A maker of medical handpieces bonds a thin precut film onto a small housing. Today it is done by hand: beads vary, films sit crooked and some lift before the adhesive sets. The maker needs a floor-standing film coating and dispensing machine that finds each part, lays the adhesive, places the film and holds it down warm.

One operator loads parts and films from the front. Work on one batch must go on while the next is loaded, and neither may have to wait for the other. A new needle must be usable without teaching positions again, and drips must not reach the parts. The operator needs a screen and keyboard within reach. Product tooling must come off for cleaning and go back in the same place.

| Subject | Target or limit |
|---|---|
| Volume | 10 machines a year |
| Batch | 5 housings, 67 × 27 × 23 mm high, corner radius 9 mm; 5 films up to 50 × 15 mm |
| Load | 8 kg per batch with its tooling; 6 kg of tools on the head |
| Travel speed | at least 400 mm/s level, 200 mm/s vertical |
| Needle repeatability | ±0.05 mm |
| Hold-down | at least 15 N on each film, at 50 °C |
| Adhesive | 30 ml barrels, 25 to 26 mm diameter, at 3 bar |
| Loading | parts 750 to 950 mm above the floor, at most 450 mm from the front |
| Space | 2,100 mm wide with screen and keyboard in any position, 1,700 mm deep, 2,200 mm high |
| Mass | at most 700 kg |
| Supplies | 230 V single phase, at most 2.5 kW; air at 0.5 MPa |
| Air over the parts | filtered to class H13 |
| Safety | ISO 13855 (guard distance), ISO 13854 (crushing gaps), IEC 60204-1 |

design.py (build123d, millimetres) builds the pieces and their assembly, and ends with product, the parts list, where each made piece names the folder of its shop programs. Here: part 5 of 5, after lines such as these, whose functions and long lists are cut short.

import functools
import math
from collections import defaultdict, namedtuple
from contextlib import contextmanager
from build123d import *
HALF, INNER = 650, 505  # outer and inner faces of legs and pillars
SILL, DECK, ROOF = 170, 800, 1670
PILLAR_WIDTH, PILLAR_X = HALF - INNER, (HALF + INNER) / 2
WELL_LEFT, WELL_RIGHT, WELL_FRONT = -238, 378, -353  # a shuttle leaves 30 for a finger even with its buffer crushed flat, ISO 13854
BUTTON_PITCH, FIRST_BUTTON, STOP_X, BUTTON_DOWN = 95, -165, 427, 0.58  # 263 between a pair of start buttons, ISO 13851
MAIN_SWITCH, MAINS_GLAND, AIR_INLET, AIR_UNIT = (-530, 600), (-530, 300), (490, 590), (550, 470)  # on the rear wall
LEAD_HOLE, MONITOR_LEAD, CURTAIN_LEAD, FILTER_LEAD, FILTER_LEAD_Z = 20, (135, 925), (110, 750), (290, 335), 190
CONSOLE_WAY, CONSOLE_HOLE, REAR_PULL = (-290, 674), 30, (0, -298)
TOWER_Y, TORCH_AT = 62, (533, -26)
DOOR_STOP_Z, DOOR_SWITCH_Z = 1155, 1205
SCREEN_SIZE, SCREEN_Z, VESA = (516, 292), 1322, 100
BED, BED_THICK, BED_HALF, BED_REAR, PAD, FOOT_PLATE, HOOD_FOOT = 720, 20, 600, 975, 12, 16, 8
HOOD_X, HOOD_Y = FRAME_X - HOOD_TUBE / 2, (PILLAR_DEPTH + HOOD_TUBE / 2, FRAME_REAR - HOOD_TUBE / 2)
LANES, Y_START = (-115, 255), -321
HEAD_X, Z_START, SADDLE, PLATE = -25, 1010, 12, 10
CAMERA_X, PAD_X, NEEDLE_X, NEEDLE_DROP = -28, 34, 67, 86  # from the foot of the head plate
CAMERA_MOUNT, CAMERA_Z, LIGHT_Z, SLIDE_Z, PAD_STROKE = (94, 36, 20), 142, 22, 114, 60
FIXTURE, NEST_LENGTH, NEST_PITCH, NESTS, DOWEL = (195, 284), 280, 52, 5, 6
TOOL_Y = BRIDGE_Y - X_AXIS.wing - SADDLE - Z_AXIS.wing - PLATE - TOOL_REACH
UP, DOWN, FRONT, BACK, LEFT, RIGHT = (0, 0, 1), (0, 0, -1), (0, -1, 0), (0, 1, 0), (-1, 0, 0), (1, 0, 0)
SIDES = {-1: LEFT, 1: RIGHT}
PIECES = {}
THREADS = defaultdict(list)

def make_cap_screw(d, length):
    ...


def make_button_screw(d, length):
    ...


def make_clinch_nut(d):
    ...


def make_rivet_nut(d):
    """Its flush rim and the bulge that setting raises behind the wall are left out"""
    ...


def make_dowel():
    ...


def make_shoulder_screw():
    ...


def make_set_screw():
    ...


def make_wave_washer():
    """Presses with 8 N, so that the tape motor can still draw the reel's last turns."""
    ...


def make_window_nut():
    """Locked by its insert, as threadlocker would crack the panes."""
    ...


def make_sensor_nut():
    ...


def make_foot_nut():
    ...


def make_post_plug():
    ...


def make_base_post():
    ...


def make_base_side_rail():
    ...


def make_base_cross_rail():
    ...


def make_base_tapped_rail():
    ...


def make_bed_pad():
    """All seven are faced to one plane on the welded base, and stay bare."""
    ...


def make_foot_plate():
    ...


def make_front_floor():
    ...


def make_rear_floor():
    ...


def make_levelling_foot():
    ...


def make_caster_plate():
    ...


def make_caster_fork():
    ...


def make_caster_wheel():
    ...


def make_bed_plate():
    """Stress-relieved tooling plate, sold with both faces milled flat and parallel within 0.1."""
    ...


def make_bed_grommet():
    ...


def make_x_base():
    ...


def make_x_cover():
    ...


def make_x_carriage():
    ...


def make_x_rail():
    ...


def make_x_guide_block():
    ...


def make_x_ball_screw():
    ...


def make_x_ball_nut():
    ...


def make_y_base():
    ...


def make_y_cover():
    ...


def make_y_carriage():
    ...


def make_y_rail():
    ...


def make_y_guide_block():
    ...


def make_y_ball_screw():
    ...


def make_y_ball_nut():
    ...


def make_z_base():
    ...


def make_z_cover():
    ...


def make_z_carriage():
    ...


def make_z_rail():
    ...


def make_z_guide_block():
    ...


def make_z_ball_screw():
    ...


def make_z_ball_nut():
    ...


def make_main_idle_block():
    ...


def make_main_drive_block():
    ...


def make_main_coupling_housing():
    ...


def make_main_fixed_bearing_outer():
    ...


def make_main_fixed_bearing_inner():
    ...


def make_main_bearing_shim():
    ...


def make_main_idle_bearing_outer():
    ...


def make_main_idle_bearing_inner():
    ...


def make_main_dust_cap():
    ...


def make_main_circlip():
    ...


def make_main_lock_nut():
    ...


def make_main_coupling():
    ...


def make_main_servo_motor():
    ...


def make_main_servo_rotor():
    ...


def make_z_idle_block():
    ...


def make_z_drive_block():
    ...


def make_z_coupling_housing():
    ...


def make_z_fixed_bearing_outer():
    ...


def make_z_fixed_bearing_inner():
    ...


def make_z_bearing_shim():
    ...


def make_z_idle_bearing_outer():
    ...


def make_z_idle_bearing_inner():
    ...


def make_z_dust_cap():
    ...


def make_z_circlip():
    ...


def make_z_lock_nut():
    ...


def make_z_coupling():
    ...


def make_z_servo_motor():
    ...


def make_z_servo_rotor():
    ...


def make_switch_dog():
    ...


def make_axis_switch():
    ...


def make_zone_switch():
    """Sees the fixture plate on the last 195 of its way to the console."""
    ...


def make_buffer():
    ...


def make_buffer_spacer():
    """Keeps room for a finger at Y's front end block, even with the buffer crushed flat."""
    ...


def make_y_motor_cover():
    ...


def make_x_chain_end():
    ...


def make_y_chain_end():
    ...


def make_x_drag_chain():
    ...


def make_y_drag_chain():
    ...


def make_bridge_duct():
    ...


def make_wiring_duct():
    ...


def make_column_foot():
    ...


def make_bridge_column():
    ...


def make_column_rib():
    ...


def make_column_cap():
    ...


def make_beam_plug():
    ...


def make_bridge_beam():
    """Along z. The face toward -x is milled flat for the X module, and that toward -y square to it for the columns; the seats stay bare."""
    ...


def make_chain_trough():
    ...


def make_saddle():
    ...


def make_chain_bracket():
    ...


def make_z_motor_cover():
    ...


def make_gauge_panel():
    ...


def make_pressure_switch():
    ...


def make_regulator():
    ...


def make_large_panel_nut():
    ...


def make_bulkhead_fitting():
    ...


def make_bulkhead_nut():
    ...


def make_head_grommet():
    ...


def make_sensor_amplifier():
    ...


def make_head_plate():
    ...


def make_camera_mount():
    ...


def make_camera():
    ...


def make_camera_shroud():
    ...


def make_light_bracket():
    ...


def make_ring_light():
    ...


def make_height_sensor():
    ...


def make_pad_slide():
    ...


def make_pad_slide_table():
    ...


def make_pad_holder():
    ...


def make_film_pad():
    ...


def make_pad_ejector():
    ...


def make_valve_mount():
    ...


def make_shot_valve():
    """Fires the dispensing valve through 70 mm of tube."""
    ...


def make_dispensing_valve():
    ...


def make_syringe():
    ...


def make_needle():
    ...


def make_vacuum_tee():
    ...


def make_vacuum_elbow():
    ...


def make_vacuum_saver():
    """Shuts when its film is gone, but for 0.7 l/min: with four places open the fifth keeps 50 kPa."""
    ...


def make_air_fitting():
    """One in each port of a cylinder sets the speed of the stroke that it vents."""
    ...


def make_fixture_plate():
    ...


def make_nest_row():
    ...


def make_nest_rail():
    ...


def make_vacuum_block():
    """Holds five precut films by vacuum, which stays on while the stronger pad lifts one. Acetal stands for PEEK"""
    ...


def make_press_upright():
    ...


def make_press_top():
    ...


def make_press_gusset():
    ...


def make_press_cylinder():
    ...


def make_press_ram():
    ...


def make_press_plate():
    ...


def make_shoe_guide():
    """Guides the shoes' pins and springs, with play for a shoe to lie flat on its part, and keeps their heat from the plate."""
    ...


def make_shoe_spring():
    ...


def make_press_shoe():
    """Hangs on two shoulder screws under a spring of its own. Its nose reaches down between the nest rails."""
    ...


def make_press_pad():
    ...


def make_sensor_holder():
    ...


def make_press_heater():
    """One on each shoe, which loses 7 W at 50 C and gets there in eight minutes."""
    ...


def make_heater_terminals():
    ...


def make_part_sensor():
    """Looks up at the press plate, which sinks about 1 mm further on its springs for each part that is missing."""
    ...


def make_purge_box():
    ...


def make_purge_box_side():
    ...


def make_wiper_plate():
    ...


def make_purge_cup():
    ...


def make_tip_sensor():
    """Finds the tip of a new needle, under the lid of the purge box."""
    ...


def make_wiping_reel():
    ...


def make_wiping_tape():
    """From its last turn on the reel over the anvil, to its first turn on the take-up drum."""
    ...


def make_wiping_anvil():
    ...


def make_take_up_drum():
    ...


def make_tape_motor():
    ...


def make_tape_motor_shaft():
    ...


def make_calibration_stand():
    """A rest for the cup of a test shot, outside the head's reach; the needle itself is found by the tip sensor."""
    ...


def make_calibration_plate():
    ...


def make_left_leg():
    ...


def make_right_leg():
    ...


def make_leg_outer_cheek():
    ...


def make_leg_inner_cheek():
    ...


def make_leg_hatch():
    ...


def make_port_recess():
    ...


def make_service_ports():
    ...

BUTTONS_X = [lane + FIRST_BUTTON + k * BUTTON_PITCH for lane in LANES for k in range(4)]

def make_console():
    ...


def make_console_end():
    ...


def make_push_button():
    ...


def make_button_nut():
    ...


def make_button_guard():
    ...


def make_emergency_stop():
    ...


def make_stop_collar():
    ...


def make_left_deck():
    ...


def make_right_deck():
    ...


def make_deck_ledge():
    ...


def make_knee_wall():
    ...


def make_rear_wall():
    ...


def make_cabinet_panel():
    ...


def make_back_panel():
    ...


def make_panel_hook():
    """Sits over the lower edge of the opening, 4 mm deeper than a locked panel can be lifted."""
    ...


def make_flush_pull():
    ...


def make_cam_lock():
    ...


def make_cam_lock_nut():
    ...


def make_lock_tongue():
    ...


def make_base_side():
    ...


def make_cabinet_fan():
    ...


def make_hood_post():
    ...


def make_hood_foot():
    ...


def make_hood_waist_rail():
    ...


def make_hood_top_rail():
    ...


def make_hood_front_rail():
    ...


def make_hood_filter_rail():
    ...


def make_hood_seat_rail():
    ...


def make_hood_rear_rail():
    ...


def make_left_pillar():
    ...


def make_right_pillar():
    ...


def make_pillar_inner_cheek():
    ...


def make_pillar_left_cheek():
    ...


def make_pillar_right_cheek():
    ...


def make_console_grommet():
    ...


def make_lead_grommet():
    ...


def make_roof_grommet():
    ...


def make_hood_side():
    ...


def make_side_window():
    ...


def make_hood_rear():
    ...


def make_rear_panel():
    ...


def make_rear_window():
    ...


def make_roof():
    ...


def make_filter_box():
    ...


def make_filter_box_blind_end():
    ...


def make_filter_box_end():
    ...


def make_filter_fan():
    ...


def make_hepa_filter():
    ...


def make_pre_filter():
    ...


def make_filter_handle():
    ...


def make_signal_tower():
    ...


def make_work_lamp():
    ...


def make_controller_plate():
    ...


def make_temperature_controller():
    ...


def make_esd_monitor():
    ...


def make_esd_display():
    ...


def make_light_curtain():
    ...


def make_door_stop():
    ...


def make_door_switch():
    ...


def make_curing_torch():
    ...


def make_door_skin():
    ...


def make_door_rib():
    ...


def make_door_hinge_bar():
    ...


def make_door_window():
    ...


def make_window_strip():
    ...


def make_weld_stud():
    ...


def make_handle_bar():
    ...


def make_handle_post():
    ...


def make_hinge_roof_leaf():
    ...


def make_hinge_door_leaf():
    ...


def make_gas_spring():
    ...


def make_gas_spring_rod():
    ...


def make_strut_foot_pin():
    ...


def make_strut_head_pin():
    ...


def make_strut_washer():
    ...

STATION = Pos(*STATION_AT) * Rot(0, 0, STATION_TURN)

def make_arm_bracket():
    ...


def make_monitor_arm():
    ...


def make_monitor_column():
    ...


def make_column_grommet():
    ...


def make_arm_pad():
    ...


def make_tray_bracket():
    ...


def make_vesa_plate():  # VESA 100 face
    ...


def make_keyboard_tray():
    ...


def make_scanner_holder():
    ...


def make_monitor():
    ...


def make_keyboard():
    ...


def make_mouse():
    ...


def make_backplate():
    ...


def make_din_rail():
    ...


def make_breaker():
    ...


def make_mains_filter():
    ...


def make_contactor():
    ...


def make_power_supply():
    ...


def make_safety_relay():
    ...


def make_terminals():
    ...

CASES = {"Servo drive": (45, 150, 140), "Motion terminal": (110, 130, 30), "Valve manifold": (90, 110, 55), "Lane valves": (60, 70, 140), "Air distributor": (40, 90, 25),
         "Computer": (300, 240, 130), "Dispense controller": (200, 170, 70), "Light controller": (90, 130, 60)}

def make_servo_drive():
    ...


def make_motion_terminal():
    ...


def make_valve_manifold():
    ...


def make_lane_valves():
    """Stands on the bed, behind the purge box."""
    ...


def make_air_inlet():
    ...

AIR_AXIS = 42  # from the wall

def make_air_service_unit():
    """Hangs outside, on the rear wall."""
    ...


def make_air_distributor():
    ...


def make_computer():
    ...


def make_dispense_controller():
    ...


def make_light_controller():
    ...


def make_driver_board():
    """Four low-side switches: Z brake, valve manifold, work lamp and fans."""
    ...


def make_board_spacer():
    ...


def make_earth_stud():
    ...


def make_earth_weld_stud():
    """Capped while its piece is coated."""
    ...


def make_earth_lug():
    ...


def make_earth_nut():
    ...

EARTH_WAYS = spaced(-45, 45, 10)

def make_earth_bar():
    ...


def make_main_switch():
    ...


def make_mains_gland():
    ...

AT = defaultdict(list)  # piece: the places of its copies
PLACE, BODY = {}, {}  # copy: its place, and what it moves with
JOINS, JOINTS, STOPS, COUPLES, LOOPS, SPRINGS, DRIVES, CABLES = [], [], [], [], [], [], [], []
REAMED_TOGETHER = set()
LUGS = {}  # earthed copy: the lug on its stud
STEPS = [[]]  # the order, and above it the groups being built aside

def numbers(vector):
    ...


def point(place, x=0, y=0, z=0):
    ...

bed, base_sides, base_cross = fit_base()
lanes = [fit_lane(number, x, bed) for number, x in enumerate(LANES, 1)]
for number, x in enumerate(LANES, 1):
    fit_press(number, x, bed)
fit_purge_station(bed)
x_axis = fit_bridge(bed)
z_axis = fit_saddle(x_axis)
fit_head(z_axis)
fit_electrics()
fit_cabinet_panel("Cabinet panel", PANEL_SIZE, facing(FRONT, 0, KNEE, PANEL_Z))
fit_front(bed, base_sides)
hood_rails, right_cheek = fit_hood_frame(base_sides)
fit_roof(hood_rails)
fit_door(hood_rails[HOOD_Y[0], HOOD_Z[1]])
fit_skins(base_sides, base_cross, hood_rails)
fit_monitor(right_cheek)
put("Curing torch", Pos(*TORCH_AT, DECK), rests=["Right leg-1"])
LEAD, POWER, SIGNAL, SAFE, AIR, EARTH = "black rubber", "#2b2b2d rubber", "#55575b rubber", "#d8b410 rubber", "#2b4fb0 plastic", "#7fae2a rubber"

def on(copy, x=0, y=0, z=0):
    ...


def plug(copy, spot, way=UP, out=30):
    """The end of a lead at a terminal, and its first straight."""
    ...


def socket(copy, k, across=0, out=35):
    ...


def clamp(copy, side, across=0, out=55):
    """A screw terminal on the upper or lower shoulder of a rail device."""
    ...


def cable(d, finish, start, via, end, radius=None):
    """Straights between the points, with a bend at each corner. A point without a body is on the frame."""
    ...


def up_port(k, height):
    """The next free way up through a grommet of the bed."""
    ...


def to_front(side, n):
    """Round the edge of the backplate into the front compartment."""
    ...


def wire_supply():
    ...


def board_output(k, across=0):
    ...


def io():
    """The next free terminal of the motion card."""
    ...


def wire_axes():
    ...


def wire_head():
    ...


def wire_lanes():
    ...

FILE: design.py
def wire_cabinet():
    def to_console(side, n, across):
        _, y, z = Vector(0, *CONSOLE_WAY) + across
        return [*to_front(side, n), (side * 556, -100, 600), (side * 556, -240, 600), (side * 556, y, z), (side * 460, y, z)]

    def to_pillar(side, n, height):
        return [*to_front(side, n), *up_port(4 + (side > 0), height)]

    buttons = [f"Push button-{n}" for n in range(1, len(BUTTONS_X) + 1)]
    # From the left: start Y1, lamp, computer, start Y1; start Y2, stop, reset, start Y2. Each has a lead of its own
    sources = {n: clamp("Safety relay-1", 1, 24 + 4.5 * k, 150) for k, n in enumerate((0, 3, 4, 6, 7))}
    sources.update({1: io(), 5: io()})
    for n, button in enumerate(buttons):
        side, across = -1 if n < 4 else 1, Vector(0, 5.5, 0).rotate(Axis.X, 72 * (n % 4))
        via = to_console(side, 10 + n % 4, across) + [numbers(Vector(BUTTONS_X[n], *CONSOLE_WAY) + across), (BUTTONS_X[n], WELL_FRONT - 8, 680)]
        end = plug(button, (0, -8.5, -26), FRONT, 14)
        cable(4, SIGNAL, *((sources[n], via) if n in sources else (socket("Computer-1", -1, -20, 110), via[2:])), end)
    across = Vector(0, 5.5, 0).rotate(Axis.X, -72)
    cable(5, SAFE, clamp("Safety relay-1", 1, -16, 105), to_console(1, 2, across) + [(STOP_X, WELL_FRONT + 30, 690)], plug("Emergency stop-1", (0, 0, -38), DOWN))
    y, z = CURTAIN_LEAD
    for n, side in enumerate(SIDES, 1):
        cable(5, LEAD, clamp("Safety relay-1", 1, 8 * n - 16, 115), [*to_pillar(side, 12, z), (side * 535, y - 3, z), (side * (INNER - 25), y - 3, z)],
              plug(f"Light curtain-{n}", (0, -22, 25), FRONT, 60))
    cable(4, LEAD, clamp("Safety relay-1", 1, 8, 125), [*to_pillar(1, 13, z), (535, y + 3, z), (INNER - 18, y + 3, z), (INNER - 4, y - 10, z + 80), (INNER - 4, y - 10, DOOR_SWITCH_Z)],
          [on("Door switch-1", -12, 0, 4)])
    cable(5, LEAD, io(), [*to_pillar(1, 14, 860), (PILLAR_X, TOWER_Y, 960)], [on("Signal tower-1", 0, 0, -14)])
    cable(4, LEAD, board_output(2), [*to_pillar(-1, 14, 1600), (-545, HOOD_Y[0], 1618)], [on("Work lamp-1", -300, 0, 10)])
    for n, (copy, depth) in enumerate((("Esd monitor-1", 0), ("Temperature controller-1", -60), ("Temperature controller-2", -60), (f"Push button-{len(buttons) + 1}", -32))):
        cable(4, SIGNAL, io(), to_pillar(-1, 15 + n, PLACE[copy].position.Z), plug(copy, (0, 0, depth), DOWN))
        if n < 3:
            cable(4, POWER, clamp(f"Power supply-{1 + (n > 0)}", 1, 6 * n + 5, 80), to_pillar(-1, 19 + n, PLACE[copy].position.Z - 10), plug(copy, (0, -5, depth), DOWN))
    cable(4, POWER, clamp("Power supply-1", 1, -10, 80), [*to_pillar(1, 15, 860), (PILLAR_X + 6, TOWER_Y, 960)], [on("Signal tower-1", 6, 0, -14)])
    cable(7, SIGNAL, socket("Computer-1", -1, 50, 60), [(556, -60, 560), (556, -240, 560)], plug("Service ports-1", (0, 0, -24), DOWN, 60))
    y, z = MONITOR_LEAD
    for side, start in ((-1, socket("Computer-1", -1, 20, 100)), (1, clamp("Terminals-1", -1, 6, 120) + to_front(1, 4))):  # video and mains
        behind = [("monitor", point(STATION, 8 * side, *spot)) for spot in ((100, 985), (100, 1110), (22, 1160), (22, SCREEN_Z + 78))]
        cable(6, LEAD, start, [*up_port(5, z), (610, y + 3.2 * side, z), (680, y + 3.2 * side, z), (745, y + 4 * side, z - 16), *behind],
              [on("Monitor-1", 8 * side, 78)], 40)
    x, y = FILTER_LEAD
    z = ROOF + FILTER_LEAD_Z
    cable(6, LEAD, clamp("Terminals-1", 1, 30, 130), [*up_port(0, 828), (-588, HOOD_Y[1] - 1, 828), (-588, HOOD_Y[1] - 1, 1616), (-588, 880, 1616), (x, 880, 1616), (x, y, 1616), (x, y, z), (200, y, z)],
          plug("Filter fan-1", (100, -100, -8), DOWN, 16))
    cable(8, AIR, plug("Air service unit-1", (-25, 0, AIR_AXIS), LEFT, AIR_UNIT[0] - AIR_INLET[0] - 25), [], plug("Air inlet-1", (0, 0, 12), out=AIR_AXIS - 12))
    cable(8, AIR, plug("Air inlet-1", (0, 0, -18), DOWN, 40), [], socket("Air distributor-1", -1, 0, 200))
    cable(6, AIR, socket("Air distributor-1", 0, -4, 120), to_front(-1, 2), socket("Dispense controller-1", -1, 25, 100))
    cable(8, AIR, socket("Air distributor-1", 0, 4, 150), up_port(1, BED + 200), socket("Lane valves-1", 1, -7, 52))
    cable(6, SIGNAL, plug("Valve manifold-1", (-35, 0, CASES["Valve manifold"][2]), out=140), up_port(1, BED + 190), socket("Lane valves-1", 1, 7, 42))
    cable(4, LEAD, board_output(1), [], clamp("Safety relay-1", -1, 0, 110))
    cable(4, LEAD, clamp("Safety relay-1", -1, 19, 120), [], plug("Valve manifold-1", (-35, 20, CASES["Valve manifold"][2]), out=120))
    cable(6, SIGNAL, io(), [], plug("Valve manifold-1", (-35, -20, CASES["Valve manifold"][2]), out=130))
    cable(8, AIR, socket("Air distributor-1", 1, -4, 90), [], plug("Valve manifold-1", (35, 0, CASES["Valve manifold"][2]), out=70))


def wire_earth():
    """Each wire has a terminal of its own on the bar, and a stud of its own on its part. The filter box is earthed by its fan's lead."""
    def corner(z):
        return [*up_port(0, 828), (-588, HOOD_Y[1] - 8, 828), (-588, HOOD_Y[1] - 8, z), (-588, 880, z)]

    def lug(name):
        return plug(next(lug for host, lug in LUGS.items() if host.startswith(name)), (20, 0, 2), (1, 0, 0.4), 25)

    wires = [([], plug("Mains gland-1", (0, -3, -10), DOWN, 60)),  # the cord's earth core
             ([], clamp("Terminals-1", -1, 50)), ([], plug("Earth stud-1", (0, 0, 14), out=60)), ([(-480, 700, 600)], lug("Base tapped rail")),
             ([(-200, 900, 280)], lug("Back panel")), ([], lug("Rear wall")), ([*to_front(1, 6), (420, -60, 280)], lug("Cabinet panel")),
             (up_port(3, 860), lug("Hood post")), (corner(1622), lug("Roof")),
             ([*corner(1619), (-460, 300, 1600), (-460, 200, 1570)], lug("Door skin"))]
    for way, (via, end) in zip(EARTH_WAYS, wires):
        cable(4, EARTH, plug("Earth bar-1", (0, way, 14), out=190), via, end)


wire_supply()
wire_axes()
wire_head()
wire_lanes()
wire_cabinet()
wire_earth()
cable(2, LEAD, [on("Curing torch-1", -16, 0, 150)], [on("Curing torch-1", -x, 0, z) for x, z in ((24, 60), (56, 6), (30, 6))], [on("Curing torch-1", -21, 0, 40)])  # the wrist strap, a cord

if __name__ == "__main__":
    assembly = Compound(children=[
        *[at * make_dowel() for at in AT["Dowel"]],  # Dowel
        *[at * make_shoulder_screw() for at in AT["Shoulder screw"]],  # Shoulder screw
        *[at * make_set_screw() for at in AT["Set screw"]],  # Set screw
        *[at * make_wave_washer() for at in AT["Wave washer"]],  # Wave washer
        *[at * make_window_nut() for at in AT["Window nut"]],  # Window nut
        *[at * make_sensor_nut() for at in AT["Sensor nut"]],  # Sensor nut
        *[at * make_foot_nut() for at in AT["Foot nut"]],  # Foot nut
        *[at * make_post_plug() for at in AT["Post plug"]],  # Post plug
        *[at * make_base_post() for at in AT["Base post"]],  # Base post
        *[at * make_base_side_rail() for at in AT["Base side rail"]],  # Base side rail
        *[at * make_base_cross_rail() for at in AT["Base cross rail"]],  # Base cross rail
        *[at * make_base_tapped_rail() for at in AT["Base tapped rail"]],  # Base tapped rail
        *[at * make_bed_pad() for at in AT["Bed pad"]],  # Bed pad
        *[at * make_foot_plate() for at in AT["Foot plate"]],  # Foot plate

        *[at * make_front_floor() for at in AT["Front floor"]],  # Front floor
        *[at * make_rear_floor() for at in AT["Rear floor"]],  # Rear floor
        *[at * make_levelling_foot() for at in AT["Levelling foot"]],  # Levelling foot
        *[at * make_caster_plate() for at in AT["Caster plate"]],  # Caster plate
        *[at * make_caster_fork() for at in AT["Caster fork"]],  # Caster fork
        *[at * make_caster_wheel() for at in AT["Caster wheel"]],  # Caster wheel
        *[at * make_bed_plate() for at in AT["Bed plate"]],  # Bed plate
        *[at * make_bed_grommet() for at in AT["Bed grommet"]],  # Bed grommet
        *[at * make_x_base() for at in AT["X base"]],  # X base
        *[at * make_x_cover() for at in AT["X cover"]],  # X cover
        *[at * make_x_carriage() for at in AT["X carriage"]],  # X carriage
        *[at * make_x_rail() for at in AT["X rail"]],  # X rail
        *[at * make_x_guide_block() for at in AT["X guide block"]],  # X guide block
        *[at * make_x_ball_screw() for at in AT["X ball screw"]],  # X ball screw
        *[at * make_x_ball_nut() for at in AT["X ball nut"]],  # X ball nut
        *[at * make_y_base() for at in AT["Y base"]],  # Y base
        *[at * make_y_cover() for at in AT["Y cover"]],  # Y cover
        *[at * make_y_carriage() for at in AT["Y carriage"]],  # Y carriage
        *[at * make_y_rail() for at in AT["Y rail"]],  # Y rail
        *[at * make_y_guide_block() for at in AT["Y guide block"]],  # Y guide block
        *[at * make_y_ball_screw() for at in AT["Y ball screw"]],  # Y ball screw
        *[at * make_y_ball_nut() for at in AT["Y ball nut"]],  # Y ball nut
        *[at * make_z_base() for at in AT["Z base"]],  # Z base
        *[at * make_z_cover() for at in AT["Z cover"]],  # Z cover
        *[at * make_z_carriage() for at in AT["Z carriage"]],  # Z carriage
        *[at * make_z_rail() for at in AT["Z rail"]],  # Z rail
        *[at * make_z_guide_block() for at in AT["Z guide block"]],  # Z guide block
        *[at * make_z_ball_screw() for at in AT["Z ball screw"]],  # Z ball screw
        *[at * make_z_ball_nut() for at in AT["Z ball nut"]],  # Z ball nut
        *[at * make_main_idle_block() for at in AT["Main idle block"]],  # Main idle block
        *[at * make_main_drive_block() for at in AT["Main drive block"]],  # Main drive block
        *[at * make_main_coupling_housing() for at in AT["Main coupling housing"]],  # Main coupling housing
        *[at * make_main_fixed_bearing_outer() for at in AT["Main fixed bearing outer"]],  # Main fixed bearing outer
        *[at * make_main_fixed_bearing_inner() for at in AT["Main fixed bearing inner"]],  # Main fixed bearing inner
        *[at * make_main_bearing_shim() for at in AT["Main bearing shim"]],  # Main bearing shim
        *[at * make_main_idle_bearing_outer() for at in AT["Main idle bearing outer"]],  # Main idle bearing outer
        *[at * make_main_idle_bearing_inner() for at in AT["Main idle bearing inner"]],  # Main idle bearing inner
        *[at * make_main_dust_cap() for at in AT["Main dust cap"]],  # Main dust cap
        *[at * make_main_circlip() for at in AT["Main circlip"]],  # Main circlip
        *[at * make_main_lock_nut() for at in AT["Main lock nut"]],  # Main lock nut
        *[at * make_main_coupling() for at in AT["Main coupling"]],  # Main coupling
        *[at * make_main_servo_motor() for at in AT["Main servo motor"]],  # Main servo motor
        *[at * make_main_servo_rotor() for at in AT["Main servo rotor"]],  # Main servo rotor
        *[at * make_z_idle_block() for at in AT["Z idle block"]],  # Z idle block
        *[at * make_z_drive_block() for at in AT["Z drive block"]],  # Z drive block
        *[at * make_z_coupling_housing() for at in AT["Z coupling housing"]],  # Z coupling housing
        *[at * make_z_fixed_bearing_outer() for at in AT["Z fixed bearing outer"]],  # Z fixed bearing outer
        *[at * make_z_fixed_bearing_inner() for at in AT["Z fixed bearing inner"]],  # Z fixed bearing inner
        *[at * make_z_bearing_shim() for at in AT["Z bearing shim"]],  # Z bearing shim
        *[at * make_z_idle_bearing_outer() for at in AT["Z idle bearing outer"]],  # Z idle bearing outer
        *[at * make_z_idle_bearing_inner() for at in AT["Z idle bearing inner"]],  # Z idle bearing inner
        *[at * make_z_dust_cap() for at in AT["Z dust cap"]],  # Z dust cap
        *[at * make_z_circlip() for at in AT["Z circlip"]],  # Z circlip
        *[at * make_z_lock_nut() for at in AT["Z lock nut"]],  # Z lock nut
        *[at * make_z_coupling() for at in AT["Z coupling"]],  # Z coupling
        *[at * make_z_servo_motor() for at in AT["Z servo motor"]],  # Z servo motor
        *[at * make_z_servo_rotor() for at in AT["Z servo rotor"]],  # Z servo rotor
        *[at * make_switch_dog() for at in AT["Switch dog"]],  # Switch dog
        *[at * make_axis_switch() for at in AT["Axis switch"]],  # Axis switch
        *[at * make_zone_switch() for at in AT["Zone switch"]],  # Zone switch
        *[at * make_buffer() for at in AT["Buffer"]],  # Buffer
        *[at * make_buffer_spacer() for at in AT["Buffer spacer"]],  # Buffer spacer
        *[at * make_y_motor_cover() for at in AT["Y motor cover"]],  # Y motor cover
        *[at * make_x_chain_end() for at in AT["X chain end"]],  # X chain end
        *[at * make_y_chain_end() for at in AT["Y chain end"]],  # Y chain end
        *[at * make_x_drag_chain() for at in AT["X drag chain"]],  # X drag chain
        *[at * make_y_drag_chain() for at in AT["Y drag chain"]],  # Y drag chain
        *[at * make_bridge_duct() for at in AT["Bridge duct"]],  # Bridge duct
        *[at * make_wiring_duct() for at in AT["Wiring duct"]],  # Wiring duct
        *[at * make_column_foot() for at in AT["Column foot"]],  # Column foot
        *[at * make_bridge_column() for at in AT["Bridge column"]],  # Bridge column
        *[at * make_column_rib() for at in AT["Column rib"]],  # Column rib
        *[at * make_column_cap() for at in AT["Column cap"]],  # Column cap
        *[at * make_beam_plug() for at in AT["Beam plug"]],  # Beam plug
        *[at * make_bridge_beam() for at in AT["Bridge beam"]],  # Bridge beam
        *[at * make_chain_trough() for at in AT["Chain trough"]],  # Chain trough
        *[at * make_saddle() for at in AT["Saddle"]],  # Saddle
        *[at * make_chain_bracket() for at in AT["Chain bracket"]],  # Chain bracket
        *[at * make_z_motor_cover() for at in AT["Z motor cover"]],  # Z motor cover
        *[at * make_gauge_panel() for at in AT["Gauge panel"]],  # Gauge panel
        *[at * make_pressure_switch() for at in AT["Pressure switch"]],  # Pressure switch
        *[at * make_regulator() for at in AT["Regulator"]],  # Regulator
        *[at * make_large_panel_nut() for at in AT["Large panel nut"]],  # Large panel nut
        *[at * make_bulkhead_fitting() for at in AT["Bulkhead fitting"]],  # Bulkhead fitting
        *[at * make_bulkhead_nut() for at in AT["Bulkhead nut"]],  # Bulkhead nut
        *[at * make_head_grommet() for at in AT["Head grommet"]],  # Head grommet
        *[at * make_sensor_amplifier() for at in AT["Sensor amplifier"]],  # Sensor amplifier
        *[at * make_head_plate() for at in AT["Head plate"]],  # Head plate
        *[at * make_camera_mount() for at in AT["Camera mount"]],  # Camera mount
        *[at * make_camera() for at in AT["Camera"]],  # Camera
        *[at * make_camera_shroud() for at in AT["Camera shroud"]],  # Camera shroud
        *[at * make_light_bracket() for at in AT["Light bracket"]],  # Light bracket
        *[at * make_ring_light() for at in AT["Ring light"]],  # Ring light
        *[at * make_height_sensor() for at in AT["Height sensor"]],  # Height sensor
        *[at * make_pad_slide() for at in AT["Pad slide"]],  # Pad slide
        *[at * make_pad_slide_table() for at in AT["Pad slide table"]],  # Pad slide table
        *[at * make_pad_holder() for at in AT["Pad holder"]],  # Pad holder
        *[at * make_film_pad() for at in AT["Film pad"]],  # Film pad
        *[at * make_pad_ejector() for at in AT["Pad ejector"]],  # Pad ejector
        *[at * make_valve_mount() for at in AT["Valve mount"]],  # Valve mount
        *[at * make_shot_valve() for at in AT["Shot valve"]],  # Shot valve
        *[at * make_dispensing_valve() for at in AT["Dispensing valve"]],  # Dispensing valve
        *[at * make_syringe() for at in AT["Syringe"]],  # Syringe
        *[at * make_needle() for at in AT["Needle"]],  # Needle
        *[at * make_vacuum_tee() for at in AT["Vacuum tee"]],  # Vacuum tee
        *[at * make_vacuum_elbow() for at in AT["Vacuum elbow"]],  # Vacuum elbow
        *[at * make_vacuum_saver() for at in AT["Vacuum saver"]],  # Vacuum saver
        *[at * make_air_fitting() for at in AT["Air fitting"]],  # Air fitting
        *[at * make_fixture_plate() for at in AT["Fixture plate"]],  # Fixture plate
        *[at * make_nest_row() for at in AT["Nest row"]],  # Nest row
        *[at * make_nest_rail() for at in AT["Nest rail"]],  # Nest rail
        *[at * make_vacuum_block() for at in AT["Vacuum block"]],  # Vacuum block
        *[at * make_press_upright() for at in AT["Press upright"]],  # Press upright
        *[at * make_press_top() for at in AT["Press top"]],  # Press top
        *[at * make_press_gusset() for at in AT["Press gusset"]],  # Press gusset
        *[at * make_press_cylinder() for at in AT["Press cylinder"]],  # Press cylinder
        *[at * make_press_ram() for at in AT["Press ram"]],  # Press ram
        *[at * make_press_plate() for at in AT["Press plate"]],  # Press plate
        *[at * make_shoe_guide() for at in AT["Shoe guide"]],  # Shoe guide
        *[at * make_shoe_spring() for at in AT["Shoe spring"]],  # Shoe spring
        *[at * make_press_shoe() for at in AT["Press shoe"]],  # Press shoe
        *[at * make_press_pad() for at in AT["Press pad"]],  # Press pad
        *[at * make_sensor_holder() for at in AT["Sensor holder"]],  # Sensor holder
        *[at * make_press_heater() for at in AT["Press heater"]],  # Press heater
        *[at * make_heater_terminals() for at in AT["Heater terminals"]],  # Heater terminals
        *[at * make_part_sensor() for at in AT["Part sensor"]],  # Part sensor
        *[at * make_purge_box() for at in AT["Purge box"]],  # Purge box
        *[at * make_purge_box_side() for at in AT["Purge box side"]],  # Purge box side
        *[at * make_wiper_plate() for at in AT["Wiper plate"]],  # Wiper plate
        *[at * make_purge_cup() for at in AT["Purge cup"]],  # Purge cup
        *[at * make_tip_sensor() for at in AT["Tip sensor"]],  # Tip sensor
        *[at * make_wiping_reel() for at in AT["Wiping reel"]],  # Wiping reel
        *[at * make_wiping_tape() for at in AT["Wiping tape"]],  # Wiping tape
        *[at * make_wiping_anvil() for at in AT["Wiping anvil"]],  # Wiping anvil
        *[at * make_take_up_drum() for at in AT["Take up drum"]],  # Take up drum
        *[at * make_tape_motor() for at in AT["Tape motor"]],  # Tape motor
        *[at * make_tape_motor_shaft() for at in AT["Tape motor shaft"]],  # Tape motor shaft
        *[at * make_calibration_stand() for at in AT["Calibration stand"]],  # Calibration stand
        *[at * make_calibration_plate() for at in AT["Calibration plate"]],  # Calibration plate
        *[at * make_left_leg() for at in AT["Left leg"]],  # Left leg
        *[at * make_right_leg() for at in AT["Right leg"]],  # Right leg
        *[at * make_leg_outer_cheek() for at in AT["Leg outer cheek"]],  # Leg outer cheek
        *[at * make_leg_inner_cheek() for at in AT["Leg inner cheek"]],  # Leg inner cheek
        *[at * make_leg_hatch() for at in AT["Leg hatch"]],  # Leg hatch
        *[at * make_port_recess() for at in AT["Port recess"]],  # Port recess
        *[at * make_service_ports() for at in AT["Service ports"]],  # Service ports
        *[at * make_console() for at in AT["Console"]],  # Console
        *[at * make_console_end() for at in AT["Console end"]],  # Console end
        *[at * make_push_button() for at in AT["Push button"]],  # Push button
        *[at * make_button_nut() for at in AT["Button nut"]],  # Button nut
        *[at * make_button_guard() for at in AT["Button guard"]],  # Button guard
        *[at * make_emergency_stop() for at in AT["Emergency stop"]],  # Emergency stop
        *[at * make_stop_collar() for at in AT["Stop collar"]],  # Stop collar
        *[at * make_left_deck() for at in AT["Left deck"]],  # Left deck
        *[at * make_right_deck() for at in AT["Right deck"]],  # Right deck
        *[at * make_deck_ledge() for at in AT["Deck ledge"]],  # Deck ledge
        *[at * make_knee_wall() for at in AT["Knee wall"]],  # Knee wall
        *[at * make_rear_wall() for at in AT["Rear wall"]],  # Rear wall
        *[at * make_cabinet_panel() for at in AT["Cabinet panel"]],  # Cabinet panel
        *[at * make_back_panel() for at in AT["Back panel"]],  # Back panel
        *[at * make_panel_hook() for at in AT["Panel hook"]],  # Panel hook
        *[at * make_flush_pull() for at in AT["Flush pull"]],  # Flush pull
        *[at * make_cam_lock() for at in AT["Cam lock"]],  # Cam lock
        *[at * make_cam_lock_nut() for at in AT["Cam lock nut"]],  # Cam lock nut
        *[at * make_lock_tongue() for at in AT["Lock tongue"]],  # Lock tongue
        *[at * make_base_side() for at in AT["Base side"]],  # Base side
        *[at * make_cabinet_fan() for at in AT["Cabinet fan"]],  # Cabinet fan
        *[at * make_hood_post() for at in AT["Hood post"]],  # Hood post
        *[at * make_hood_foot() for at in AT["Hood foot"]],  # Hood foot
        *[at * make_hood_waist_rail() for at in AT["Hood waist rail"]],  # Hood waist rail
        *[at * make_hood_top_rail() for at in AT["Hood top rail"]],  # Hood top rail
        *[at * make_hood_front_rail() for at in AT["Hood front rail"]],  # Hood front rail
        *[at * make_hood_filter_rail() for at in AT["Hood filter rail"]],  # Hood filter rail
        *[at * make_hood_seat_rail() for at in AT["Hood seat rail"]],  # Hood seat rail
        *[at * make_hood_rear_rail() for at in AT["Hood rear rail"]],  # Hood rear rail
        *[at * make_left_pillar() for at in AT["Left pillar"]],  # Left pillar
        *[at * make_right_pillar() for at in AT["Right pillar"]],  # Right pillar
        *[at * make_pillar_inner_cheek() for at in AT["Pillar inner cheek"]],  # Pillar inner cheek
        *[at * make_pillar_left_cheek() for at in AT["Pillar left cheek"]],  # Pillar left cheek
        *[at * make_pillar_right_cheek() for at in AT["Pillar right cheek"]],  # Pillar right cheek
        *[at * make_console_grommet() for at in AT["Console grommet"]],  # Console grommet
        *[at * make_lead_grommet() for at in AT["Lead grommet"]],  # Lead grommet
        *[at * make_roof_grommet() for at in AT["Roof grommet"]],  # Roof grommet
        *[at * make_hood_side() for at in AT["Hood side"]],  # Hood side
        *[at * make_side_window() for at in AT["Side window"]],  # Side window
        *[at * make_hood_rear() for at in AT["Hood rear"]],  # Hood rear
        *[at * make_rear_panel() for at in AT["Rear panel"]],  # Rear panel
        *[at * make_rear_window() for at in AT["Rear window"]],  # Rear window
        *[at * make_roof() for at in AT["Roof"]],  # Roof
        *[at * make_filter_box() for at in AT["Filter box"]],  # Filter box
        *[at * make_filter_box_blind_end() for at in AT["Filter box blind end"]],  # Filter box blind end
        *[at * make_filter_box_end() for at in AT["Filter box end"]],  # Filter box end
        *[at * make_filter_fan() for at in AT["Filter fan"]],  # Filter fan
        *[at * make_hepa_filter() for at in AT["Hepa filter"]],  # Hepa filter
        *[at * make_pre_filter() for at in AT["Pre filter"]],  # Pre filter
        *[at * make_filter_handle() for at in AT["Filter handle"]],  # Filter handle
        *[at * make_signal_tower() for at in AT["Signal tower"]],  # Signal tower
        *[at * make_work_lamp() for at in AT["Work lamp"]],  # Work lamp
        *[at * make_controller_plate() for at in AT["Controller plate"]],  # Controller plate
        *[at * make_temperature_controller() for at in AT["Temperature controller"]],  # Temperature controller
        *[at * make_esd_monitor() for at in AT["Esd monitor"]],  # Esd monitor
        *[at * make_esd_display() for at in AT["Esd display"]],  # Esd display
        *[at * make_light_curtain() for at in AT["Light curtain"]],  # Light curtain
        *[at * make_door_stop() for at in AT["Door stop"]],  # Door stop
        *[at * make_door_switch() for at in AT["Door switch"]],  # Door switch
        *[at * make_curing_torch() for at in AT["Curing torch"]],  # Curing torch
        *[at * make_door_skin() for at in AT["Door skin"]],  # Door skin
        *[at * make_door_rib() for at in AT["Door rib"]],  # Door rib
        *[at * make_door_hinge_bar() for at in AT["Door hinge bar"]],  # Door hinge bar
        *[at * make_door_window() for at in AT["Door window"]],  # Door window
        *[at * make_window_strip() for at in AT["Window strip"]],  # Window strip
        *[at * make_weld_stud() for at in AT["Weld stud"]],  # Weld stud
        *[at * make_handle_bar() for at in AT["Handle bar"]],  # Handle bar
        *[at * make_handle_post() for at in AT["Handle post"]],  # Handle post
        *[at * make_hinge_roof_leaf() for at in AT["Hinge roof leaf"]],  # Hinge roof leaf
        *[at * make_hinge_door_leaf() for at in AT["Hinge door leaf"]],  # Hinge door leaf
        *[at * make_gas_spring() for at in AT["Gas spring"]],  # Gas spring
        *[at * make_gas_spring_rod() for at in AT["Gas spring rod"]],  # Gas spring rod
        *[at * make_strut_foot_pin() for at in AT["Strut foot pin"]],  # Strut foot pin
        *[at * make_strut_head_pin() for at in AT["Strut head pin"]],  # Strut head pin
        *[at * make_strut_washer() for at in AT["Strut washer"]],  # Strut washer
        *[at * make_arm_bracket() for at in AT["Arm bracket"]],  # Arm bracket
        *[at * make_monitor_arm() for at in AT["Monitor arm"]],  # Monitor arm
        *[at * make_monitor_column() for at in AT["Monitor column"]],  # Monitor column
        *[at * make_column_grommet() for at in AT["Column grommet"]],  # Column grommet
        *[at * make_arm_pad() for at in AT["Arm pad"]],  # Arm pad
        *[at * make_tray_bracket() for at in AT["Tray bracket"]],  # Tray bracket
        *[at * make_vesa_plate() for at in AT["Vesa plate"]],  # Vesa plate
        *[at * make_keyboard_tray() for at in AT["Keyboard tray"]],  # Keyboard tray
        *[at * make_scanner_holder() for at in AT["Scanner holder"]],  # Scanner holder
        *[at * make_monitor() for at in AT["Monitor"]],  # Monitor
        *[at * make_keyboard() for at in AT["Keyboard"]],  # Keyboard
        *[at * make_mouse() for at in AT["Mouse"]],  # Mouse
        *[at * make_backplate() for at in AT["Backplate"]],  # Backplate
        *[at * make_din_rail() for at in AT["Din rail"]],  # Din rail
        *[at * make_breaker() for at in AT["Breaker"]],  # Breaker
        *[at * make_mains_filter() for at in AT["Mains filter"]],  # Mains filter
        *[at * make_contactor() for at in AT["Contactor"]],  # Contactor
        *[at * make_power_supply() for at in AT["Power supply"]],  # Power supply
        *[at * make_safety_relay() for at in AT["Safety relay"]],  # Safety relay
        *[at * make_terminals() for at in AT["Terminals"]],  # Terminals
        *[at * make_servo_drive() for at in AT["Servo drive"]],  # Servo drive
        *[at * make_motion_terminal() for at in AT["Motion terminal"]],  # Motion terminal
        *[at * make_valve_manifold() for at in AT["Valve manifold"]],  # Valve manifold
        *[at * make_lane_valves() for at in AT["Lane valves"]],  # Lane valves
        *[at * make_air_inlet() for at in AT["Air inlet"]],  # Air inlet
        *[at * make_air_service_unit() for at in AT["Air service unit"]],  # Air service unit
        *[at * make_air_distributor() for at in AT["Air distributor"]],  # Air distributor
        *[at * make_computer() for at in AT["Computer"]],  # Computer
        *[at * make_dispense_controller() for at in AT["Dispense controller"]],  # Dispense controller
        *[at * make_light_controller() for at in AT["Light controller"]],  # Light controller
        *[at * make_driver_board() for at in AT["Driver board"]],  # Driver board
        *[at * make_board_spacer() for at in AT["Board spacer"]],  # Board spacer
        *[at * make_earth_stud() for at in AT["Earth stud"]],  # Earth stud
        *[at * make_earth_weld_stud() for at in AT["Earth weld stud"]],  # Earth weld stud
        *[at * make_earth_lug() for at in AT["Earth lug"]],  # Earth lug
        *[at * make_earth_nut() for at in AT["Earth nut"]],  # Earth nut
        *[at * make_earth_bar() for at in AT["Earth bar"]],  # Earth bar
        *[at * make_main_switch() for at in AT["Main switch"]],  # Main switch
        *[at * make_mains_gland() for at in AT["Mains gland"]],  # Mains gland
        *[at * make_button_screw(3, 6) for at in AT["Button screw M3x6"]],  # Button screw M3x6
        *[at * make_button_screw(3, 8) for at in AT["Button screw M3x8"]],  # Button screw M3x8
        *[at * make_button_screw(4, 10) for at in AT["Button screw M4x10"]],  # Button screw M4x10
        *[at * make_button_screw(4, 12) for at in AT["Button screw M4x12"]],  # Button screw M4x12
        *[at * make_button_screw(4, 8) for at in AT["Button screw M4x8"]],  # Button screw M4x8
        *[at * make_button_screw(5, 10) for at in AT["Button screw M5x10"]],  # Button screw M5x10
        *[at * make_button_screw(5, 12) for at in AT["Button screw M5x12"]],  # Button screw M5x12
        *[at * make_button_screw(5, 16) for at in AT["Button screw M5x16"]],  # Button screw M5x16
        *[at * make_button_screw(6, 12) for at in AT["Button screw M6x12"]],  # Button screw M6x12
        *[at * make_cap_screw(10, 30) for at in AT["Cap screw M10x30"]],  # Cap screw M10x30
        *[at * make_cap_screw(3, 10) for at in AT["Cap screw M3x10"]],  # Cap screw M3x10
        *[at * make_cap_screw(3, 16) for at in AT["Cap screw M3x16"]],  # Cap screw M3x16
        *[at * make_cap_screw(3, 20) for at in AT["Cap screw M3x20"]],  # Cap screw M3x20
        *[at * make_cap_screw(3, 25) for at in AT["Cap screw M3x25"]],  # Cap screw M3x25
        *[at * make_cap_screw(3, 30) for at in AT["Cap screw M3x30"]],  # Cap screw M3x30
        *[at * make_cap_screw(3, 35) for at in AT["Cap screw M3x35"]],  # Cap screw M3x35
        *[at * make_cap_screw(3, 40) for at in AT["Cap screw M3x40"]],  # Cap screw M3x40
        *[at * make_cap_screw(3, 6) for at in AT["Cap screw M3x6"]],  # Cap screw M3x6
        *[at * make_cap_screw(4, 10) for at in AT["Cap screw M4x10"]],  # Cap screw M4x10
        *[at * make_cap_screw(4, 16) for at in AT["Cap screw M4x16"]],  # Cap screw M4x16
        *[at * make_cap_screw(4, 20) for at in AT["Cap screw M4x20"]],  # Cap screw M4x20
        *[at * make_cap_screw(4, 30) for at in AT["Cap screw M4x30"]],  # Cap screw M4x30
        *[at * make_cap_screw(5, 14) for at in AT["Cap screw M5x14"]],  # Cap screw M5x14
        *[at * make_cap_screw(5, 16) for at in AT["Cap screw M5x16"]],  # Cap screw M5x16
        *[at * make_cap_screw(5, 20) for at in AT["Cap screw M5x20"]],  # Cap screw M5x20
        *[at * make_cap_screw(5, 25) for at in AT["Cap screw M5x25"]],  # Cap screw M5x25
        *[at * make_cap_screw(5, 30) for at in AT["Cap screw M5x30"]],  # Cap screw M5x30
        *[at * make_cap_screw(5, 50) for at in AT["Cap screw M5x50"]],  # Cap screw M5x50
        *[at * make_cap_screw(5, 80) for at in AT["Cap screw M5x80"]],  # Cap screw M5x80
        *[at * make_cap_screw(6, 16) for at in AT["Cap screw M6x16"]],  # Cap screw M6x16
        *[at * make_cap_screw(6, 20) for at in AT["Cap screw M6x20"]],  # Cap screw M6x20
        *[at * make_cap_screw(6, 25) for at in AT["Cap screw M6x25"]],  # Cap screw M6x25
        *[at * make_cap_screw(6, 35) for at in AT["Cap screw M6x35"]],  # Cap screw M6x35
        *[at * make_cap_screw(8, 16) for at in AT["Cap screw M8x16"]],  # Cap screw M8x16
        *[at * make_cap_screw(8, 20) for at in AT["Cap screw M8x20"]],  # Cap screw M8x20
        *[at * make_clinch_nut(3) for at in AT["Clinch nut M3"]],  # Clinch nut M3
        *[at * make_clinch_nut(4) for at in AT["Clinch nut M4"]],  # Clinch nut M4
        *[at * make_clinch_nut(5) for at in AT["Clinch nut M5"]],  # Clinch nut M5
        *[at * make_rivet_nut(5) for at in AT["Rivet nut M5"]],  # Rivet nut M5
        *[at * make_rivet_nut(6) for at in AT["Rivet nut M6"]],  # Rivet nut M6
    ])

    product = {
        "name": "Film coating and dispensing machine, Cartesian robot with twin shuttles",
        "yearly": 10,
        "pieces": {name: {**facts, "threads": THREADS[name]} if THREADS[name] else facts for name, facts in PIECES.items()},
        "bodies": {body: [copy for copy in BODY if BODY[copy] == body] for body in dict.fromkeys(BODY.values())},
        "joins": JOINS,
        "joints": JOINTS,
        "stops": STOPS,
        "loops": LOOPS,
        "couples": COUPLES,
        "springs": SPRINGS,
        "slings": [["Wiping tape-1", "tape reel", "take-up"]],
        "tolerances": {"together": sorted(map(list, REAMED_TOGETHER))},
        "drives": DRIVES,
        "tools": [{"on": "Needle-1", "at": [HEAD_X + NEEDLE_X, TOOL_Y, Z_START - NEEDLE_DROP], "payload_kg": 6},
                  *({"on": f"Fixture plate-{n}", "at": point(PLACE[f"Fixture plate-{n}"], z=PLATE), "payload_kg": 8} for n in (1, 2))],
        # Rails: 230 V 16 A from the gland through main switch, breaker and filter to the terminals; from there to computer, monitor,
        #   filter fan and both supplies, and through the contactor to the four drives (2.8 A each, 9 A peak).
        #   24 V 10 A logic (supply 1): safety relay, motion terminal, switches, instruments, camera, dispense and light controllers.
        #   24 V 10 A loads (supply 2): driver board 1.4 A, and the two temperature controllers with five shoe heaters each, 2.2 A each.
        #   The cord's earth goes to the earth bar, and from there to terminals, bed, frame, panels, rear wall, hood, roof and door.
        # Motors: drives 1 to 4 feed Y2, Y1, Z and X, each by a 7 mm power lead and a 6 mm encoder lead; those of Z run in the rear chain.
        # Driver board: outputs 1 to 4 switch the Z brake, the valve manifolds' supply, the work lamp and both fans.
        # Motion terminal: twelve axis switches, reed switches, part, tip and height sensors, pressure switches, lamp and stop buttons,
        #   tower, valve coils and the tape motor (0.1 A). The dispense controller fires the shot valve; the guarded button starts the computer.
        # Safety relay, inputs: emergency stop, light curtain, door switch, two zone switches, four start buttons, reset, the contactor's mirror contact.
        #   Outputs: safe torque off of X with Z, of Y1 and of Y2; the Z brake; the valves' supply; the contactor.
        #   The curtain takes all torque off, closes the brake and cuts the valves: 8 + 8 + 5 ms, and 25 ms on the dynamic brakes.
        #   Emergency stop and door drop the contactor too. While its zone switch sees the fixture, a lane has torque only with both its start buttons held.
        # Air: 0.5 MPa through the service unit on the rear wall to the distributor, and on to the dispense controller (syringe), the head's
        #   second regulator (shot valve), the cabinet's manifold (pad slide, pad ejector) and the lane valves (two presses, two vacuum blocks).
        "cables": CABLES,
        "order": STEPS[0],  # each weldment is coated after its last weld, before anything is fitted to it; that step is left out
        "show": [
            {"move": {"X": 48, "Y1": 125}, "seconds": 0.35},  # needle over the anvil
            {"move": {"Z": -70.5, "Y1": 275}, "seconds": 0.35},  # dabbed on the tape
            {"move": {"Z": -40, "Y1": 338}, "seconds": 0.2},
            {"move": {"X": -227, "tape feed": 90}, "seconds": 0.65},  # fresh tape; needle over the left shuttle's middle nest
            {"move": {"Z": -75.5}, "seconds": 0.2},  # half a millimetre over a part that stands 7 out of its nest
            {"move": {"X": -187}, "seconds": 0.2},  # the bead
            {"move": {"Y1": 354}, "seconds": 0.1},
            {"move": {"X": -227}, "seconds": 0.2},
            {"move": {"Z": -40}, "seconds": 0.2},
            {"move": {"X": -90, "Y1": 346}, "seconds": 0.35},  # pad over the film
            {"move": {"Z": -80, "film pad": PAD_STROKE}, "seconds": 0.3},
            {"move": {"Z": -40, "film pad": 0}, "seconds": 0.3},
            {"move": {"X": -174}, "seconds": 0.2},  # film onto the bead
            {"move": {"Z": -68, "film pad": PAD_STROKE}, "seconds": 0.3},
            {"move": {"Z": 0, "film pad": 0}, "seconds": 0.3},
            {"move": {"Y1": 551, "Y2": 338, "X": 183}, "seconds": 0.8},  # left under its press, right shuttle in
            {"move": {"press 1": 6, "Z": -75.5, **{f"shoe {n} float": 3 for n in range(1, NESTS + 1)}}, "seconds": 0.35},
            {"move": {"X": 143}, "seconds": 0.2},
            {"move": {"press 1": 0, "Z": 0, **{f"shoe {n} float": 0 for n in range(1, NESTS + 1)}}, "seconds": 0.35},
            {"move": {"Y1": 0, "Y2": 0, "X": 0}, "seconds": 1.2},
        ],
        "spec": {"grams": 600000,
                 "volts": 230, "watts": 2500,
                 "hot": {f"Press heater-{n + 1}": 50 for n in range(NESTS * len(LANES))},  # warm shoes speed the cure; they don't weld the film
                 "flows": [{"of": "adhesive", "bar": 3, "in": point(PLACE["Syringe-1"], z=20), "out": [HEAD_X + NEEDLE_X, TOOL_Y, Z_START - NEEDLE_DROP + 1], "bore": 0.8},
                           {"of": "air", "bar": 0.6, "in": point(PLACE["Film pad-1"], z=33), "out": point(PLACE["Pad ejector-1"], -15, 0, 12), "bore": 1.5}]},  # suction
    }
